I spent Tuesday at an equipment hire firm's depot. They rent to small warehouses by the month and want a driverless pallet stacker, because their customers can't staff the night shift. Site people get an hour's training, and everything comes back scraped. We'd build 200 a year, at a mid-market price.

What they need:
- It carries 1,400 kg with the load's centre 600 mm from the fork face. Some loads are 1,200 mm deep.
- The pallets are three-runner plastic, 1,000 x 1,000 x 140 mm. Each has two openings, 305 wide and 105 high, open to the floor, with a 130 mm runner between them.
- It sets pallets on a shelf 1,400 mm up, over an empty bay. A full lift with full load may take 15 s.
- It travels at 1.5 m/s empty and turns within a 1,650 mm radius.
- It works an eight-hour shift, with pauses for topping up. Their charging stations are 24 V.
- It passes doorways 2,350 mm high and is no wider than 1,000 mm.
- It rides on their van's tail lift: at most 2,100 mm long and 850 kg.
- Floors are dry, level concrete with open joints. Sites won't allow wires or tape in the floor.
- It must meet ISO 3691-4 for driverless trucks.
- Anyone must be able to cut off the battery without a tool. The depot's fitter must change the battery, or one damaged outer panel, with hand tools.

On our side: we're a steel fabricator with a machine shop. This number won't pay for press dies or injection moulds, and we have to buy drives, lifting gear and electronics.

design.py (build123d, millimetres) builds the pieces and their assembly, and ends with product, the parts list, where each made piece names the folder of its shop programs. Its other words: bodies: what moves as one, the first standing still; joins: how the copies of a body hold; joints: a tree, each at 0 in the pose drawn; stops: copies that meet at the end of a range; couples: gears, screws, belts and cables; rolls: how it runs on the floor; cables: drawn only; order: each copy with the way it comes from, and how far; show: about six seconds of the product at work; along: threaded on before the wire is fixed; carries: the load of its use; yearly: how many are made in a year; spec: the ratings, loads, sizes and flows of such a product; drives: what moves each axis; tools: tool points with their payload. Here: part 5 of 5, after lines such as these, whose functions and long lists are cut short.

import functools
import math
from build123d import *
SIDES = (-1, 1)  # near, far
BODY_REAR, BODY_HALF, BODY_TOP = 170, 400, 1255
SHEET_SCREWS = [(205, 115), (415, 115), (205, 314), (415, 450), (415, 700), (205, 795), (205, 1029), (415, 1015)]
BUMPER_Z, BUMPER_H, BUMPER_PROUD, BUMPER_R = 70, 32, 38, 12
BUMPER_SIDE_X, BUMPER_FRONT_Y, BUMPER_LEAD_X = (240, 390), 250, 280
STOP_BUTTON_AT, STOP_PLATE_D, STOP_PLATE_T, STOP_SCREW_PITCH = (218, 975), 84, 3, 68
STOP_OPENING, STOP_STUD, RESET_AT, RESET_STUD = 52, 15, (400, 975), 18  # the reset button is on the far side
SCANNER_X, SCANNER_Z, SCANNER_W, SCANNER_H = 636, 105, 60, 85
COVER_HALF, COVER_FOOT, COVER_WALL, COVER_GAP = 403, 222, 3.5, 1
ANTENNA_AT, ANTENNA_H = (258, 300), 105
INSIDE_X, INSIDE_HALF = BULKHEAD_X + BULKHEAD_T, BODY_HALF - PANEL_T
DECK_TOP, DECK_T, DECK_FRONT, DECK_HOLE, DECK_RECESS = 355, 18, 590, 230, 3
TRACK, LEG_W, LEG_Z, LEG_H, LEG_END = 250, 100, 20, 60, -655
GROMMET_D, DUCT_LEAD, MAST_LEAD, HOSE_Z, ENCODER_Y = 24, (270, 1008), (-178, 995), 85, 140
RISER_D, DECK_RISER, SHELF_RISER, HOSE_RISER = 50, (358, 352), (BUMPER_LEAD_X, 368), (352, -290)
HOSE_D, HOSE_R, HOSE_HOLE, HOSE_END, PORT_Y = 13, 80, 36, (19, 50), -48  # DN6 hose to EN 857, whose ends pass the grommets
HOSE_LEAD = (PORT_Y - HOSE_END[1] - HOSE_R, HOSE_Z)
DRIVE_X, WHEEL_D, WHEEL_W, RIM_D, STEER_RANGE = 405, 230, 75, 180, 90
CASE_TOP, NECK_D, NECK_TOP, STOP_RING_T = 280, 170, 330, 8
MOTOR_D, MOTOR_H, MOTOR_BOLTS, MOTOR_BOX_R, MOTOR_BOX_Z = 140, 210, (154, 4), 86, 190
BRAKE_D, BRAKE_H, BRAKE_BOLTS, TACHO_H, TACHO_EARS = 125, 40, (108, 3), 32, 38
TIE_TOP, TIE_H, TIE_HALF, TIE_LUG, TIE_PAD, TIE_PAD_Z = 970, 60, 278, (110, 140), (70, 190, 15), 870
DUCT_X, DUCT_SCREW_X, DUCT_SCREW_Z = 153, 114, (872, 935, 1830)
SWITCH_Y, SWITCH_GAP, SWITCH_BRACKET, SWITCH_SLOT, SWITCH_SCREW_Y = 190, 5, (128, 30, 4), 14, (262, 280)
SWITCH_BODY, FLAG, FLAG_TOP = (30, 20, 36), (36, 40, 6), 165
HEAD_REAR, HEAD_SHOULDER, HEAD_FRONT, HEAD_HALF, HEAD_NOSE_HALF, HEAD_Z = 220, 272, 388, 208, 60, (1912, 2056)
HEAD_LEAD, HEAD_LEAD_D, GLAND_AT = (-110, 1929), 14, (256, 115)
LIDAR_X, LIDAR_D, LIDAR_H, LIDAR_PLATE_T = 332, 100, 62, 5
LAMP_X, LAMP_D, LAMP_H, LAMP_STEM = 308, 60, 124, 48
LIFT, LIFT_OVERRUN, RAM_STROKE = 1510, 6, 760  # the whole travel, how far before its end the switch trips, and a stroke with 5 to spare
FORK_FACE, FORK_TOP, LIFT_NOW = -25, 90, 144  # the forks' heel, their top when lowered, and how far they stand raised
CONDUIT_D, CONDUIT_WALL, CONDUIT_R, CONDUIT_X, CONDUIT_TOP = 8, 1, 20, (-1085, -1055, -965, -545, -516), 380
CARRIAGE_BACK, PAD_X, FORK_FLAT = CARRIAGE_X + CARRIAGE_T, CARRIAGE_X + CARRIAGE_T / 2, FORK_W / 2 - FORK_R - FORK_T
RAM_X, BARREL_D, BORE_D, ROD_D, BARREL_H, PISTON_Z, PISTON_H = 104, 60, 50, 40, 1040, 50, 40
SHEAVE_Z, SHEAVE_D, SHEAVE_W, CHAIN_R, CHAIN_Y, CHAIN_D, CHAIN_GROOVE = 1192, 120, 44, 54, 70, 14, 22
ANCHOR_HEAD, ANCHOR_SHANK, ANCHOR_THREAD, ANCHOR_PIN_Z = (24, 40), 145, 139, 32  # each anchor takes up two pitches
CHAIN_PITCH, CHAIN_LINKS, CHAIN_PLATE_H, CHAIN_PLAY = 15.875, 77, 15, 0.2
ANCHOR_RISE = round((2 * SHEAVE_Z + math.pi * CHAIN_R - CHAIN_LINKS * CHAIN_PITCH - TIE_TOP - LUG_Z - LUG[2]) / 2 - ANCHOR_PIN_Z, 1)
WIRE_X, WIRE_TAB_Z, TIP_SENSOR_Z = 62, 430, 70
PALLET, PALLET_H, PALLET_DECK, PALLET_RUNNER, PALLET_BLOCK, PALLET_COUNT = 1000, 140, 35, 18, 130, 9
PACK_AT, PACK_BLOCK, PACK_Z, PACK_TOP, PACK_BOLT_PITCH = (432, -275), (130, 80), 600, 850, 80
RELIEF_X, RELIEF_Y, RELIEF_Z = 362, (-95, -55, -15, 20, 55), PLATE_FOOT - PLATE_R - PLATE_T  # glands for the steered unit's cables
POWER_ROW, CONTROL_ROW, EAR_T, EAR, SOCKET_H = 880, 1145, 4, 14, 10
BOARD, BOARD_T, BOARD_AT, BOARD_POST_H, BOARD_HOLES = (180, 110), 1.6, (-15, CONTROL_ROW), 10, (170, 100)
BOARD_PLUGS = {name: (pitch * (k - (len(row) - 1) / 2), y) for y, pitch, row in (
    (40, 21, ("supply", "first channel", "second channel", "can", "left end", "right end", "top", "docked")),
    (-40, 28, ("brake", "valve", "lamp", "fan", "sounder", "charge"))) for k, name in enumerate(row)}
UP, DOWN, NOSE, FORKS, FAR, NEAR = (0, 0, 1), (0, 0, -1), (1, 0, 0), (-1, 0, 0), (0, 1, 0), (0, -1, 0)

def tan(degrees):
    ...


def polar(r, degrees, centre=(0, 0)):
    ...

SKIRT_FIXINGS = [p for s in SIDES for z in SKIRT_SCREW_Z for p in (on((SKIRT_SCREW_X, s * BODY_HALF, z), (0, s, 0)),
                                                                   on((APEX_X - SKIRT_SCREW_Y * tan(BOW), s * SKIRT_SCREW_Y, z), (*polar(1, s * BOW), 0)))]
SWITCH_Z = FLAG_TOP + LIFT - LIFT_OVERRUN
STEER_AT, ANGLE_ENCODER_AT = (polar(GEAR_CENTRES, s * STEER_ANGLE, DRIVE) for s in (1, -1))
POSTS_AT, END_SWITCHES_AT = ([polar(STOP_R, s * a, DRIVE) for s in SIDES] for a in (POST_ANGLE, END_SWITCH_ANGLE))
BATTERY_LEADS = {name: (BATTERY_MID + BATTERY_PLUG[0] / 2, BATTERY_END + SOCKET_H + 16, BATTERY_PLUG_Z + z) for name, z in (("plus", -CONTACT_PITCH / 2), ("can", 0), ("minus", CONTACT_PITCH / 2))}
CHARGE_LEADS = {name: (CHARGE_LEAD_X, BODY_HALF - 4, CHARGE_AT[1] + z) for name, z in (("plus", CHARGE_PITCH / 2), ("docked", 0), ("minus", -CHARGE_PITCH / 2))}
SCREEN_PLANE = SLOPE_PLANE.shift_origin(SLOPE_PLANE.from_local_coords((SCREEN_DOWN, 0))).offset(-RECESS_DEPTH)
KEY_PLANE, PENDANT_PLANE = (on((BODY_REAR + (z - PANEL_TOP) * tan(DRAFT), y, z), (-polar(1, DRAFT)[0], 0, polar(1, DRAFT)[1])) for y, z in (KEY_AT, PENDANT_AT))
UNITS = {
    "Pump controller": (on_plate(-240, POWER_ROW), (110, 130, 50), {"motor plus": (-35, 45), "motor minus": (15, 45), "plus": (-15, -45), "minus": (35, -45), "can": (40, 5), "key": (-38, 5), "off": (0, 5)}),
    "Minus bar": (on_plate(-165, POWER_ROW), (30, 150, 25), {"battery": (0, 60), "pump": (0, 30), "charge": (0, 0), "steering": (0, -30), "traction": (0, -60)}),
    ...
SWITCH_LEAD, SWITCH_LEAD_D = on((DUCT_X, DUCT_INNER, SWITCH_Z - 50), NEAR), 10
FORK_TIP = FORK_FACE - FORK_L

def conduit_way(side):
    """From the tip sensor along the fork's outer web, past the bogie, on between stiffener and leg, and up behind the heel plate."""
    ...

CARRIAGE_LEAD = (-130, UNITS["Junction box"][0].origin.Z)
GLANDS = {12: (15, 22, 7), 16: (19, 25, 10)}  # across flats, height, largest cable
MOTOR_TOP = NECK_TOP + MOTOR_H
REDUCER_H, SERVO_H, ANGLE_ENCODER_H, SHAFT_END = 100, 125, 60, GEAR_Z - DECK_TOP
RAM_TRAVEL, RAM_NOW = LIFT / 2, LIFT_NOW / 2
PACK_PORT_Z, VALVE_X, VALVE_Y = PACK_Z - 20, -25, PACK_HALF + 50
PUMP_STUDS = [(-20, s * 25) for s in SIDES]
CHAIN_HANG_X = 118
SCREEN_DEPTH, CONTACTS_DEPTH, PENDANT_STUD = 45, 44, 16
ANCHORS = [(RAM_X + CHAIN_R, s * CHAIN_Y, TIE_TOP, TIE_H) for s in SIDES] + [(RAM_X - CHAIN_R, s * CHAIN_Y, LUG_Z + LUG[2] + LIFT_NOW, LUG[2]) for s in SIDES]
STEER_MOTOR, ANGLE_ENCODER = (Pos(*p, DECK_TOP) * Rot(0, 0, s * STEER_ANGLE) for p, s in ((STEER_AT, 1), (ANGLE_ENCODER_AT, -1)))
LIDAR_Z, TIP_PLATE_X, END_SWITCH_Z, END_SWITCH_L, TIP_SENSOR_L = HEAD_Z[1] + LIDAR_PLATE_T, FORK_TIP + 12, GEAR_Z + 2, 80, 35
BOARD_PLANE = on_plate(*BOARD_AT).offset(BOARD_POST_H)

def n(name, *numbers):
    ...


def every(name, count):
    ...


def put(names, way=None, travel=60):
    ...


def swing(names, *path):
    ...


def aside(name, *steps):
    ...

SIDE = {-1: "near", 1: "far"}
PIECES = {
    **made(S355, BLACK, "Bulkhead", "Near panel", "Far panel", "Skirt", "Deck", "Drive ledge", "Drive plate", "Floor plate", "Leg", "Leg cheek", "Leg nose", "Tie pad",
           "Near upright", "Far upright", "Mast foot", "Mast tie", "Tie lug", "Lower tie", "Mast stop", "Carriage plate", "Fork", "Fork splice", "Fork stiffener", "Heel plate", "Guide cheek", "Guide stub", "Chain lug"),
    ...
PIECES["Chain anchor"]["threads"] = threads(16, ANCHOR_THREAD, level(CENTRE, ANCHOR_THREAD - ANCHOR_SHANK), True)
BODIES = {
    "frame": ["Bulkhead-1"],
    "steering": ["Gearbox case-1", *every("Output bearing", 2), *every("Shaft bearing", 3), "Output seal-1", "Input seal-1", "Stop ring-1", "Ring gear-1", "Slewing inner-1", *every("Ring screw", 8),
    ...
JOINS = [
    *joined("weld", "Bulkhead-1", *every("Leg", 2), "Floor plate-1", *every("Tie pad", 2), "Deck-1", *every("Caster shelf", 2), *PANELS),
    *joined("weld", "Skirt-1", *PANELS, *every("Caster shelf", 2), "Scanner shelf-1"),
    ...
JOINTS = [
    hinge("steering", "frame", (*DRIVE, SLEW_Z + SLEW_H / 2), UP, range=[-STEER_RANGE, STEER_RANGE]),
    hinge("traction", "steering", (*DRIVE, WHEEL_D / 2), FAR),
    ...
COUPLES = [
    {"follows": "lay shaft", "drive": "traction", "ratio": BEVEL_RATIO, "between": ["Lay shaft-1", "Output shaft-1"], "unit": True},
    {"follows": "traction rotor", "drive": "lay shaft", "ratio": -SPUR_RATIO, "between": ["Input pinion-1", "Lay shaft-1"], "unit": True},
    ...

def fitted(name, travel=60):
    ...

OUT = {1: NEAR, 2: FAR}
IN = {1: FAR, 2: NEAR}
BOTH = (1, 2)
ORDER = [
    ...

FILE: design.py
    *[step for k in BOTH for step in (aside(f"stop {k}", put(f"Stop plate-{k}"), put(f"Stop button-{k}", OUT[k], 25), put(f"Stop contacts-{k}", IN[k], 25)),
                                      put(f"@stop {k}", OUT[k]), put(n("Stop plate screw", 2 * k - 1, 2 * k), OUT[k], 20))],
    put("Reset button-1", FAR, 25), put("Reset contacts-1", NEAR, 20),
    # Ducts and head
    aside("far duct", put("Far duct-1"), put(every("Duct nut", 2), FORKS, 10), put("Duct grommet-1", NEAR, 15)), swing("@far duct", (0, 0, 5), (0, 100, 0)), put("Near duct-1", NEAR, 100),
    *[put(n("Duct screw", *range(3 * k - 2, 3 * k + 1)), OUT[k], 20) for k in BOTH],
    aside("lift switch", put("Switch bracket-1"), *fitted("Lift switch")), put("@lift switch", NOSE), put(every("Switch bracket screw", 2), NOSE, 20),
    aside("head", put("Head back-1"), *[put(n("Shell nut", 2 * k - 1, 2 * k), IN[k], 10) for k in BOTH], put("Head top-1", UP), put("Head floor-1", DOWN), put("Head grommet-1", NOSE, 15), put("Gland-1", DOWN, 20), put("Signal lamp-1", DOWN, 30), put("Lamp nut-1", UP, 25)),
    put("@head", NOSE), put(every("Head screw", 4), FORKS, 35), put(every("Head nut", 4), NOSE, 20),
    aside("lidar", put("Navigation lidar-1"), put("Lidar plate-1", DOWN), put(every("Lidar screw", 3), DOWN, 20)), put("@lidar", UP), put(every("Lidar plate screw", 3), UP, 20),
    put("Head shell-1", NOSE, 200), *[put(n("Shell screw", 2 * k - 1, 2 * k), OUT[k], 20) for k in BOTH],
    # Covers, and the load; the cables are laid before these, with no steps of their own
    *[aside(f"tongue {k}", put(f"Cover tongue-{k}"), put(f"Cover nut-{k}", IN[(k + 1) // 2], 10)) for k in range(1, 5)],
    aside("nose", put("Nose cover-1"), *[put(f"@tongue {k}", IN[(k + 1) // 2]) for k in range(1, 5)]),
    put("@nose", NOSE, 300), *[put(n("Cover screw", 2 * k - 1, 2 * k), OUT[k], 20) for k in BOTH],

    aside("top", put("Top cover-1"), *[put(f"Cover bracket-{k}", IN[k]) for k in BOTH], put("Touchscreen-1", tuple(SCREEN_PLANE.z_dir), 80), put(every("Screen screw", 4), tuple(-SCREEN_PLANE.z_dir), 20), put("Antenna-1", UP, 30), put("Antenna nut-1", DOWN, 20),
          *[step for outer, inner in (("Key switch-1", "Key contacts-1"), ("Pendant socket-1", "Pendant nut-1")) for step in (put(outer, tuple(KEY_PLANE.z_dir), 25), put(inner, tuple(-KEY_PLANE.z_dir), 25))]),
    put("@top", UP, 300), put(every("Top cover washer", 4), UP, 10), put(every("Top cover screw", 4), UP, 20),
    *[step for k in BOTH for step in (put(("Near sheet-1", "Far sheet-1")[k - 1], OUT[k]),
                                      put(n("Sheet screw", *range(len(SHEET_SCREWS) * (k - 1) + 1, len(SHEET_SCREWS) * k + 1)), OUT[k], 20))],
    *[put(f"Skirt sheet-{k}", (*polar(1, 45 * SIDES[k - 1]), 0)) for k in BOTH],
    *[put(f"Sheet screw-{k}", tuple(p.z_dir), 20) for k, p in enumerate(SKIRT_FIXINGS, 2 * len(SHEET_SCREWS) + 1)],
    *[put(f"Pallet-{k}", UP, 200) for k in range(1, PALLET_COUNT + 1)],
]


# ---------------------------------------------------------------- cables
def laid(d, *path, body="frame", radius=None):
    """Points and directions along a way of straight runs. Bends have four diameters' radius, and a little over three in the fine-stranded power leads."""
    radius = radius or d * (4 if d < 9 else 3.2)
    path = [Vector(p) for p in path]
    path = path[:1] + [b for a, b in zip(path, path[1:]) if (b - a).length > 0.1]
    ways = [(b - a).normalized() for a, b in zip(path, path[1:])]
    marks = [(path[0], ways[0])]
    for corner, before, after in zip(path[1:], ways, ways[1:]):
        reach = radius * tan(before.get_angle(after) / 2)
        marks += [(corner - before * reach, before), (corner + after * reach, after)]
    marks.append((path[-1], ways[-1]))
    marks = [m for m, following in zip(marks, marks[1:] + [None]) if not following or (following[0] - m[0]).dot(m[1]) > 1]
    return [[body, [round(v, 1) for v in point], [round(v, 3) for v in way]] for point, way in marks]


def cable(d, colour, *path, **how):
    return {"d": d, "finish": f"{colour} rubber", "through": laid(d, *path, **how)}


def plug(name, socket):
    if name == "IO board":
        return BOARD_PLANE.from_local_coords((*BOARD_PLUGS[socket], BOARD_T + PLUG_H))
    if name == "Battery plug":
        return Vector(BATTERY_LEADS[socket])
    plane, (_, _, depth), sockets = UNITS[name]
    return plane.from_local_coords((*sockets[socket], depth + SOCKET_H))


def rise(end, x, z=None, y=None):
    """From the loom at height z and depth x into a socket that faces the nose."""
    p = plug(*end)
    return ([(x, y, z)] if y is not None else []) + ([(x, p.Y, z)] if z else []) + [(x, p.Y, p.Z), p]


def link(d, colour, start, end, x, z=None):
    return cable(d, colour, *rise(start, x, z)[::-1], *rise(end, x, z))


def from_rear(d, colour, start, end, x, z):
    """From a fitting in the top cover's rear wall to a socket."""
    return cable(d, colour, start, (x, start.Y, start.Z), *rise(end, x, z, start.Y))


def swinging(d, colour, start, y, *path):
    """From the steered unit in a free loop to a gland, and on along the frame."""
    bow = ["steering", [start[0] + 30, start[1], (start[2] + RELIEF_Z) / 2 - 10], list(UP)]
    return {"d": d, "finish": f"{colour} rubber", "through": [["steering", list(start), list(UP)], bow] + laid(d, (RELIEF_X, y, RELIEF_Z - GLANDS[16][1]), *path)}


def chain(y):
    z, head = SHEAVE_Z + RAM_NOW, ANCHOR_RISE + ANCHOR_PIN_Z + CHAIN_PITCH + CHAIN_PLATE_H / 2
    wrap = [["ram", [RAM_X + polar(CHAIN_R, a)[0], y, z + polar(CHAIN_R, a)[1]], [polar(1, a + 90)[0], 0, polar(1, a + 90)[1]]] for a in range(0, 181, 45)]
    fixed, moving = ["frame", [RAM_X + CHAIN_R, y, TIE_TOP + head], list(UP)], ["lift", [RAM_X - CHAIN_R, y, ANCHORS[2][2] + head], list(DOWN)]
    return [{"d": CHAIN_D, "finish": "blackened steel", "through": strand} for strand in ([fixed, *wrap[:3]], [*wrap[2:], moving])]


def trailing_cable():
    """The forks' 12-core trailing cable, inside the mast."""
    fixed, moving, z = Vector(CHAIN_HANG_X, MAST_LEAD[0], 0), Vector(CARRIAGE_BACK + 26, -112, 0), TIE_TOP - RAM_TRAVEL - 30 + RAM_NOW
    box = UNITS["Junction box"]
    return {"d": 9, "finish": "black rubber", "through": [
        ["frame", [fixed.X, fixed.Y, TIE_TOP], list(DOWN)], ["ram", [fixed.X, fixed.Y, z], list(DOWN)],
        ["ram", list((fixed + moving) / 2 + Vector(0, 0, z - (moving - fixed).length / 2)), list((moving - fixed).normalized())],
        ["ram", [moving.X, moving.Y, z], list(UP)], ["lift", [moving.X, moving.Y, box[0].origin.Z - box[1][0] / 2 + LIFT_NOW], list(UP)]]}


def to_box(dy, dz, *path, radius=None):
    """A lead on the carriage, up behind the heels and through the plate into the junction box."""
    y, z, (x, y0, _) = CARRIAGE_LEAD[0] + dy, CARRIAGE_LEAD[1] + dz, path[-1]
    return cable(4, "black", *[(a, b, c + LIFT_NOW) for a, b, c in (*path, (x, y0, z), (x, y, z), (CARRIAGE_BACK, y, z))], body="lift", radius=radius)


def tip_lead(side):
    """From a tip sensor's end up into its conduit."""
    way, x = conduit_way(side), FORK_TIP + 2 + TIP_SENSOR_L + SOCKET_H
    return [(x, side * TRACK, TIP_SENSOR_Z), (x + 8, side * TRACK, TIP_SENSOR_Z), (way[0][0] - 8, *way[0][1:]), *way[1:-1]]


def riser(dx, dy, z):
    """Up through the deck on the far side, from under it to height z."""
    x, y = DECK_RISER[0] + dx, DECK_RISER[1] + dy
    return [(x, y, UNDER_DECK), (x, y, z)]


def from_charger(d, colour, name, dx, dy, z, end):
    """From the back of the charging block up through the deck to height z, and on to a socket."""
    x, y, low = CHARGE_LEADS[name]
    up_x, up_y = DECK_RISER[0] + dx, DECK_RISER[1] + dy
    return cable(d, colour, (x, y, low), (x, up_y, low), (up_x, up_y, low), (up_x, up_y, z), *rise(end, up_x, z))


def from_inlet(d, colour, name, *path):
    """From the back of the charging socket, and on to a socket."""
    start = plug("Charging socket", name)
    return cable(d, colour, start, start - Vector(0, 5 * d, 0), *path)


def down_duct(y, top, x):
    """From height top down a duct, and in through the bulkhead and the plate to depth x."""
    return [(DUCT_X, y, top), (DUCT_X, y, DUCT_LEAD[1]), (x, y, DUCT_LEAD[1])]


HOSE_X, UNDER_DECK, LOOM, LOW_LOOM, PLUG_H, BUTTON_LEAD_Y = INSIDE_X + HOSE_R, 235, 1040, 985, 9, INSIDE_HALF - 18
SERVO_TOP = [(STEER_MOTOR * Pos(0, s * 14, REDUCER_H + SERVO_H + SOCKET_H)).position for s in SIDES]
PUMP_TOP = [(PACK_AT[0] + x, PACK_AT[1] + y, PACK_TOP + SOCKET_H) for x, y in PUMP_STUDS]
END_TOP = END_SWITCH_Z + END_SWITCH_L + SOCKET_H

# Rails, from the 24 V 180 Ah battery and its one plug:
#   main, 24 V 220 A, 400 A for seconds: slow 300 A fuse and 400 A contactor in 70 mm2, and back from the minus bar in 70 mm2
#   traction (190 A peak) and lift (150 A): slow 175 A and 160 A fuses to the two controllers in 35 mm2, each with its own return to the bar
#   steering, 30 A, 60 A peak: from the contactor through a 40 A fuse to the steering drive, in 6 mm2, and back to the bar
#   key, 24 V 8 A: 10 A fuse and key switch to the converter and to the key input of all three drives, which feeds their logic and precharges them before the contactor closes
#   control, 24 V 6 A: isolated converter to computer, safety controller, Ethernet switch and IO board; lidars and screen take their supply from these
#   charging, 29 V 90 A in 25 mm2: contact block, charge contactor and 125 A fuse to the battery; the plates are dead until the block senses the charger
#     a flat or switched-off truck is charged by hand at the socket, which lies on the same fuse and needs no contactor; its pilot contact forbids driving
# Drivers and inputs:
#   traction motor: three phases from the traction controller; its encoder goes to the safety controller, which passes it on to the traction controller
#   pump motor: two leads from the pump controller; steering motor and its encoder: steering drive; angle encoder: steering drive and safety controller
#   height encoder: the computer, which closes the lift's loop over pump and lowering valve, and the safety controller
#   pallet and tip sensors: safety controller, which gives all its inputs to the computer over Ethernet
#   main contactor's coil, 0.5 A: a paired output of the safety controller
#   brake (0.9 A) and lowering valve (0.75 A): outputs of the IO board, each on a feed of its own through two of the safety controller's relays, one in each channel
#   charge contactor's coil, lamp, fan and sounder: outputs of the IO board; end switches, lift switch and the charging block's switch: its inputs
# Stops:
#   stop buttons and bumper: the safety controller takes the torque off all three drives on two channels, drops the contactor and opens the feeds of brake and valve;
#     it closes them again only at the reset button, and only if the contactor's mirror contact shows that it had dropped
#   nose lidar: the drive brakes; at standstill, or at once if it is not slowing, the safety controller takes the torque off and opens the feeds of brake and valve,
#     whatever computer and IO board do; the contactor stays in; speed and steering angle choose the field
#   battery: its plug is pulled by hand through the door
#   the safety controller holds the truck to 0.3 m/s forks first, raised or steered beyond the lidar's view, and to 0.2 m/s where only the bumper guards it
CABLES = [
    *[strand for s in SIDES for strand in chain(s * CHAIN_Y)],
    trailing_cable(),
    {"d": 1, "finish": "steel", "through": [["frame", list(plug("Height encoder", "wire")), list(UP)], ["lift", [WIRE_X, ENCODER_Y, WIRE_TAB_Z + LIFT_NOW], list(UP)]]},  # the height encoder's wire
    cable(HOSE_D, "black", (RAM_X, PORT_Y - HOSE_END[1], HOSE_Z), (RAM_X, *HOSE_LEAD), (HOSE_X, *HOSE_LEAD), (HOSE_X, HOSE_LEAD[0], 212), (*HOSE_RISER, 290),
          (*HOSE_RISER, PACK_PORT_Z - HOSE_END[1]), radius=HOSE_R),
    link(15, "red", ("Battery plug", "plus"), ("Main fuse", "in"), 392),
    link(15, "red", ("Main fuse", "out"), ("Main contactor", "in"), 342),
    link(15, "red", ("Main contactor", "out"), ("Drive fuses", "in"), 342),
    link(11, "red", ("Drive fuses", "traction"), ("Traction controller", "plus"), 328),
    link(11, "red", ("Drive fuses", "pump"), ("Pump controller", "plus"), 350),
    link(15, "black", ("Battery plug", "minus"), ("Minus bar", "battery"), 410),
    link(11, "black", ("Minus bar", "traction"), ("Traction controller", "minus"), 330),
    link(11, "black", ("Minus bar", "pump"), ("Pump controller", "minus"), 315),
    link(5, "red", ("Main contactor", "steering"), ("Steering fuse", "in"), 318),
    link(5, "red", ("Steering fuse", "out"), ("Steering drive", "plus"), 300),
    link(5, "black", ("Minus bar", "steering"), ("Steering drive", "minus"), 376),
    link(4, "red", ("Converter", "in"), ("Steering drive", "key"), 290),
    link(4, "red", ("Steering drive", "key"), ("Traction controller", "key"), 310, LOW_LOOM - 20),
    link(4, "red", ("Traction controller", "key"), ("Pump controller", "key"), 310),
    link(4, "black", ("Steering drive", "minus"), ("Converter", "minus"), 345),
    from_rear(5, "red", KEY_PLANE.from_local_coords((-7, 0, -COVER_WALL - CONTACTS_DEPTH)), ("Main fuse", "control"), 312, LOW_LOOM + 10),
    from_rear(5, "red", KEY_PLANE.from_local_coords((7, 0, -COVER_WALL - CONTACTS_DEPTH)), ("Converter", "in"), 298, plug("Converter", "in").Z),
    from_rear(4, "grey", PENDANT_PLANE.from_local_coords((0, 0, -PENDANT_STUD)), ("Computer", "pendant"), 332, LOOM + 28),
    *[swinging(8, "orange", (DRIVE_X + MOTOR_BOX_R, y, NECK_TOP + MOTOR_BOX_Z + SOCKET_H), relief, *rise(("Traction controller", phase), RELIEF_X)) for y, relief, phase in zip((-22, 0, 22), RELIEF_Y, "uvw")],
    swinging(5, "grey", (DRIVE_X + 15, 0, MOTOR_TOP + BRAKE_H + TACHO_H + SOCKET_H), RELIEF_Y[3], *rise(("Safety controller", "speed"), RELIEF_X, LOOM + 25, RELIEF_Y[3])),
    link(5, "grey", ("Safety controller", "speed out"), ("Traction controller", "encoder"), 334, LOW_LOOM + 15),
    swinging(5, "black", (DRIVE_X + BRAKE_D / 2 + 4, 0, MOTOR_TOP + 31), RELIEF_Y[4], *rise(("IO board", "brake"), RELIEF_X, LOW_LOOM, RELIEF_Y[4])),
    *[cable(9, colour, p, (p[0], p[1], plug("Pump controller", name).Z), (330, *tuple(plug("Pump controller", name))[1:]), plug("Pump controller", name))
      for p, colour, name in zip(PUMP_TOP, ("red", "black"), ("motor plus", "motor minus"))],
    cable(4, "black", (PACK_AT[0] + VALVE_X, PACK_AT[1] + VALVE_Y - 15, PACK_Z + 18), *rise(("IO board", "valve"), PACK_AT[0] + VALVE_X, LOW_LOOM + 15, PACK_AT[1] + VALVE_Y - 15)),
    *[cable(d, colour, p, (p.X, p.Y, z), (p.X - 80, plug("Steering drive", name).Y, z), *rise(("Steering drive", name), p.X - 80))
      for p, d, colour, name, z in zip(SERVO_TOP, (7, 5), ("orange", "green"), ("motor", "encoder"), (680, 700))],
    cable(5, "grey", (*ANGLE_ENCODER_AT, DECK_TOP + ANGLE_ENCODER_H + SOCKET_H), (*ANGLE_ENCODER_AT, 480), (570, -100, 520), (570, 100, 720), (440, plug("Steering drive", "angle").Y, 760), *rise(("Steering drive", "angle"), 440)),
    cable(5, "grey", (*ANGLE_ENCODER_AT, DECK_TOP + ANGLE_ENCODER_H + SOCKET_H), (*ANGLE_ENCODER_AT, 470), (577, -100, 515), (577, 100, 725), (430, plug("Safety controller", "angle").Y, 800), (430, plug("Safety controller", "angle").Y, 960),
          *rise(("Safety controller", "angle"), 330, LOOM + 40)),
    *[cable(4, "yellow", (x, y, END_TOP), (x, y, 470), (345, y * 0.8, 520), *rise(("IO board", name), 340, LOOM + 10 * s, y * 0.8)) for (x, y), name, s in zip(END_SWITCHES_AT, ("left end", "right end"), SIDES)],
    link(4, "black", ("Main contactor", "coil"), ("Safety controller", "coil"), 308, LOW_LOOM - 30),
    link(4, "purple", ("Pump controller", "can"), ("Traction controller", "can out"), 315),
    link(4, "purple", ("Traction controller", "can"), ("Computer", "can"), 320, LOW_LOOM),
    link(4, "purple", ("Steering drive", "can"), ("IO board", "can"), 325, LOOM),
    link(4, "purple", ("Computer", "board"), ("IO board", "can"), 305, LOOM),
    cable(4, "purple", *rise(("Battery plug", "can"), 380)[::-1], *rise(("Computer", "battery"), 380, LOW_LOOM, BATTERY_LEADS["can"][1])),
    link(5, "red", ("Converter", "computer"), ("Computer", "supply"), 335, LOOM + 10),
    link(4, "red", ("Converter", "safety"), ("Safety controller", "supply"), 318),
    link(4, "red", ("Converter", "switch"), ("Ethernet switch", "supply"), 308),
    link(5, "red", ("Converter", "board"), ("IO board", "supply"), 328, LOOM - 10),
    *[link(5, "red", ("Safety controller", name), ("IO board", name), x) for name, x in (("first channel", 312), ("second channel", 326))],
    *[link(5, "yellow", ("Safety controller", f"{name.split()[0].lower()} off"), (name, "off"), x, LOOM - 35) for name, x in (("Pump controller", 326), ("Traction controller", 316), ("Steering drive", 321))],
    link(4, "yellow", ("Safety controller", "contactor"), ("Main contactor", "mirror"), 324, LOW_LOOM - 10),
    link(5, "green", ("Safety controller", "net"), ("Ethernet switch", "safety"), 325),
    cable(4, "yellow", (RESET_AT[0], BUTTON_LEAD_Y, RESET_AT[1] + 20), *rise(("Safety controller", "reset"), RESET_AT[0], LOOM - 15, BUTTON_LEAD_Y)),
    link(5, "green", ("Ethernet switch", "computer"), ("Computer", "net"), 342, LOOM),
    *[cable(4, "yellow", (STOP_BUTTON_AT[0] + 15, s * BUTTON_LEAD_Y, STOP_BUTTON_AT[1]), (350, s * BUTTON_LEAD_Y, STOP_BUTTON_AT[1]), *rise(("Safety controller", f"{SIDE[s]} stop"), 350, LOOM - 20, s * BUTTON_LEAD_Y)) for s in SIDES],
    *[cable(4, "black", plug(name, "lead"), plug(name, "lead") + UNITS[name][0].z_dir * 18, *rise(("IO board", name.lower()), plug(name, "lead").X + 20, LOW_LOOM - 15, (plug(name, "lead") + UNITS[name][0].z_dir * 18).Y)) for name in ("Sounder", "Fan")],
    cable(4, "yellow", (BUMPER_LEAD_X, BODY_HALF, BUMPER_Z), (*SHELF_RISER, BUMPER_Z), (*SHELF_RISER, UNDER_DECK), *riser(10, 14, LOOM), *rise(("Safety controller", "bumper"), DECK_RISER[0] + 10, LOOM)),
    cable(6, "green", (SCANNER_X - SCANNER_W / 2, 0, SCANNER_Z + 25), (563, 0, SCANNER_Z + 25), (563, 150, 200), (520, 300, UNDER_DECK), *riser(16, -2, LOOM + 20), *rise(("Ethernet switch", "scanner"), DECK_RISER[0] + 16, LOOM + 20)),
    cable(4, "yellow", (SCANNER_X - SCANNER_W / 2, 15, SCANNER_Z + 35), (570, 15, SCANNER_Z + 35), (570, 150, 210), (520, 285, UNDER_DECK), *riser(10, -14, LOOM + 10), *rise(("Safety controller", "scanner"), DECK_RISER[0] - 8, LOOM + 10)),
    *[cable(5, colour, (150, y, HOSE_Z), (225, y, HOSE_Z), (225, y, UNDER_DECK), *riser(dx, dy, z), *rise((name, "height"), DECK_RISER[0] + dx, z))
      for name, colour, y, dx, dy, z in (("Safety controller", "grey", ENCODER_Y - 3, -2, -17, LOOM - 30), ("Computer", "purple", ENCODER_Y + 3, 4, 0, LOOM - 45))],
    from_charger(9, "red", "plus", -10, -7, 950, ("Charge contactor", "in")),
    from_charger(9, "black", "minus", -10, 7, 790, ("Minus bar", "charge")),
    from_charger(4, "yellow", "docked", -2, 17, 1225, ("IO board", "docked")),
    link(9, "red", ("Charge contactor", "out"), ("Main fuse", "charge"), 304),
    link(4, "black", ("IO board", "charge"), ("Charge contactor", "coil"), 295),
    from_inlet(9, "red", "plus", (350, 250, 680), (330, 185, 800), *rise(("Main fuse", "charge"), 322)),
    from_inlet(9, "black", "minus", (395, 150, 700), (395, 120, 810), *rise(("Minus bar", "charge"), 395, 810)),
    from_inlet(4, "yellow", "pilot", (428, 330, 640), (428, 330, 940), *rise(("Safety controller", "inlet"), 316, LOOM + 35)),
    cable(6, "grey", (172, *MAST_LEAD), (355, *MAST_LEAD), (355, MAST_LEAD[0], LOOM + 15), *rise(("Safety controller", "forks"), 355, LOOM + 15)),
    cable(6, "black", (LIDAR_X, 0, LIDAR_Z), (LIDAR_X, 0, 1990), (290, HEAD_LEAD[0], HEAD_LEAD[1]), (185, *HEAD_LEAD), *down_duct(-DUCT_LEAD[0], HEAD_LEAD[1], 362),
          (362, -DUCT_LEAD[0], LOOM + 25), *rise(("Ethernet switch", "lidar"), 362, LOOM + 25)),
    cable(6, "black", (LAMP_X, 0, HEAD_Z[0] + 16), (LAMP_X, 0, 1990), (*GLAND_AT, 1990), (*GLAND_AT, 1864), (DUCT_X + 30, DUCT_LEAD[0] - 40, 1895), *down_duct(DUCT_LEAD[0] + 4, 1895, 300),
          *rise(("IO board", "lamp"), 300, DUCT_LEAD[1])),
    cable(3, "black", (DUCT_X, SWITCH_Y, SWITCH_Z - SWITCH_BODY[0] / 2), (DUCT_X, SWITCH_Y, SWITCH_LEAD.origin.Z),
          *down_duct(DUCT_LEAD[0] - 4, SWITCH_LEAD.origin.Z, 292), *rise(("IO board", "top"), 292, DUCT_LEAD[1])),
    cable(6, "grey", SCREEN_PLANE.from_local_coords((0, -60, -SCREEN_DEPTH)), SCREEN_PLANE.from_local_coords((0, -60, -SCREEN_DEPTH - 40)), (325, -240, 1060), *rise(("Computer", "screen"), 325)),
    cable(3, "black", (*ANTENNA_AT, BODY_TOP - 14), (*ANTENNA_AT, 1222), (305, ANTENNA_AT[1], 1222), *rise(("Computer", "antenna"), 305, 1222)),
    *[to_box(6 * s, 5, *tip_lead(s), radius=CONDUIT_R) for s in SIDES],
    to_box(0, -6, UNITS["Pallet sensor"][0].from_local_coords((UNITS["Pallet sensor"][1][0] / 2, 0, 16))),
]

PAYLOAD_KG, LOAD_CENTRE = 1400, 600
LOAD_POINTS = [[FORK_FACE - LOAD_CENTRE, s * TRACK, FORK_TOP + LIFT_NOW] for s in SIDES]

product = {
    "name": "Driverless pallet stacker",
    "yearly": 200,
    "pieces": PIECES,
    "bodies": BODIES,
    "joins": JOINS,
    "joints": JOINTS,
    "couples": COUPLES,
    "stops": [{"joint": "lift", "at": -LIFT_NOW, "between": ["Lift pad-1", "Leg-1"]},
              {"joint": "lift", "at": LIFT - LIFT_NOW, "between": ["Guide cheek-1", "Mast stop-1"]}],
    "rolls": {"along": list(NOSE), "driven_by": "traction",
              "wheels": [["traction", "Tyre-1"], *[[f"load roller {k}", f"Load roller-{k}"] for k in range(1, 5)], *[[f"caster wheel {k}", f"Caster wheel-{k}"] for k in BOTH]]},
    "drives": [
        {"joint": "traction", "by": ["Traction stator-1", "Traction rotor-1"], "rated": 105, "peak": 300, "speed": 750, "brake": True},  # 4.8 N m x 24 x 0.92; 1.5 m/s
        {"joint": "steering", "by": ["Steering stator-1", "Steering rotor-1"], "rated": 200, "peak": 500, "speed": 85},  # 1.27 N m x 210 x 0.8
        {"joint": "lift", "by": ["Cylinder barrel-1", "Cylinder rod-1"], "rated": 15700, "peak": 17100, "speed": 115, "brake": True},  # 16 MPa on 50 mm, halved by the chains; a check valve holds it in place of a brake
    ],
    "tools": [{"on": f"Fork-{k}", "at": point, "payload_kg": PAYLOAD_KG / 2} for k, point in enumerate(LOAD_POINTS, 1)],  # the forks share the rated 1,400 kg
    "carries": [{"on": every("Fork", 2), "newtons": round(9.81 * PAYLOAD_KG)}],
    "cables": CABLES,
    "order": ORDER,
    "show": [{"move": {"traction": 360}, "seconds": 1.2}, {"move": {"steering": 60}, "seconds": 0.7}, {"move": {"steering": 0}, "seconds": 0.7},
             {"move": {"lift": 1200}, "seconds": 1.8}, {"move": {"traction": 0}, "seconds": 1.2}, {"move": {"lift": 0}, "seconds": 1.4}],
    "spec": {"grams": 748000, "volts": 24, "run_hours": 8, "size": [1865, None, 2123],
             "loads": [{"on": f"Fork-{k}", "newtons": round(9.81 * PAYLOAD_KG / 2), "way": list(DOWN), "at": point} for k, point in enumerate(LOAD_POINTS, 1)]},
}
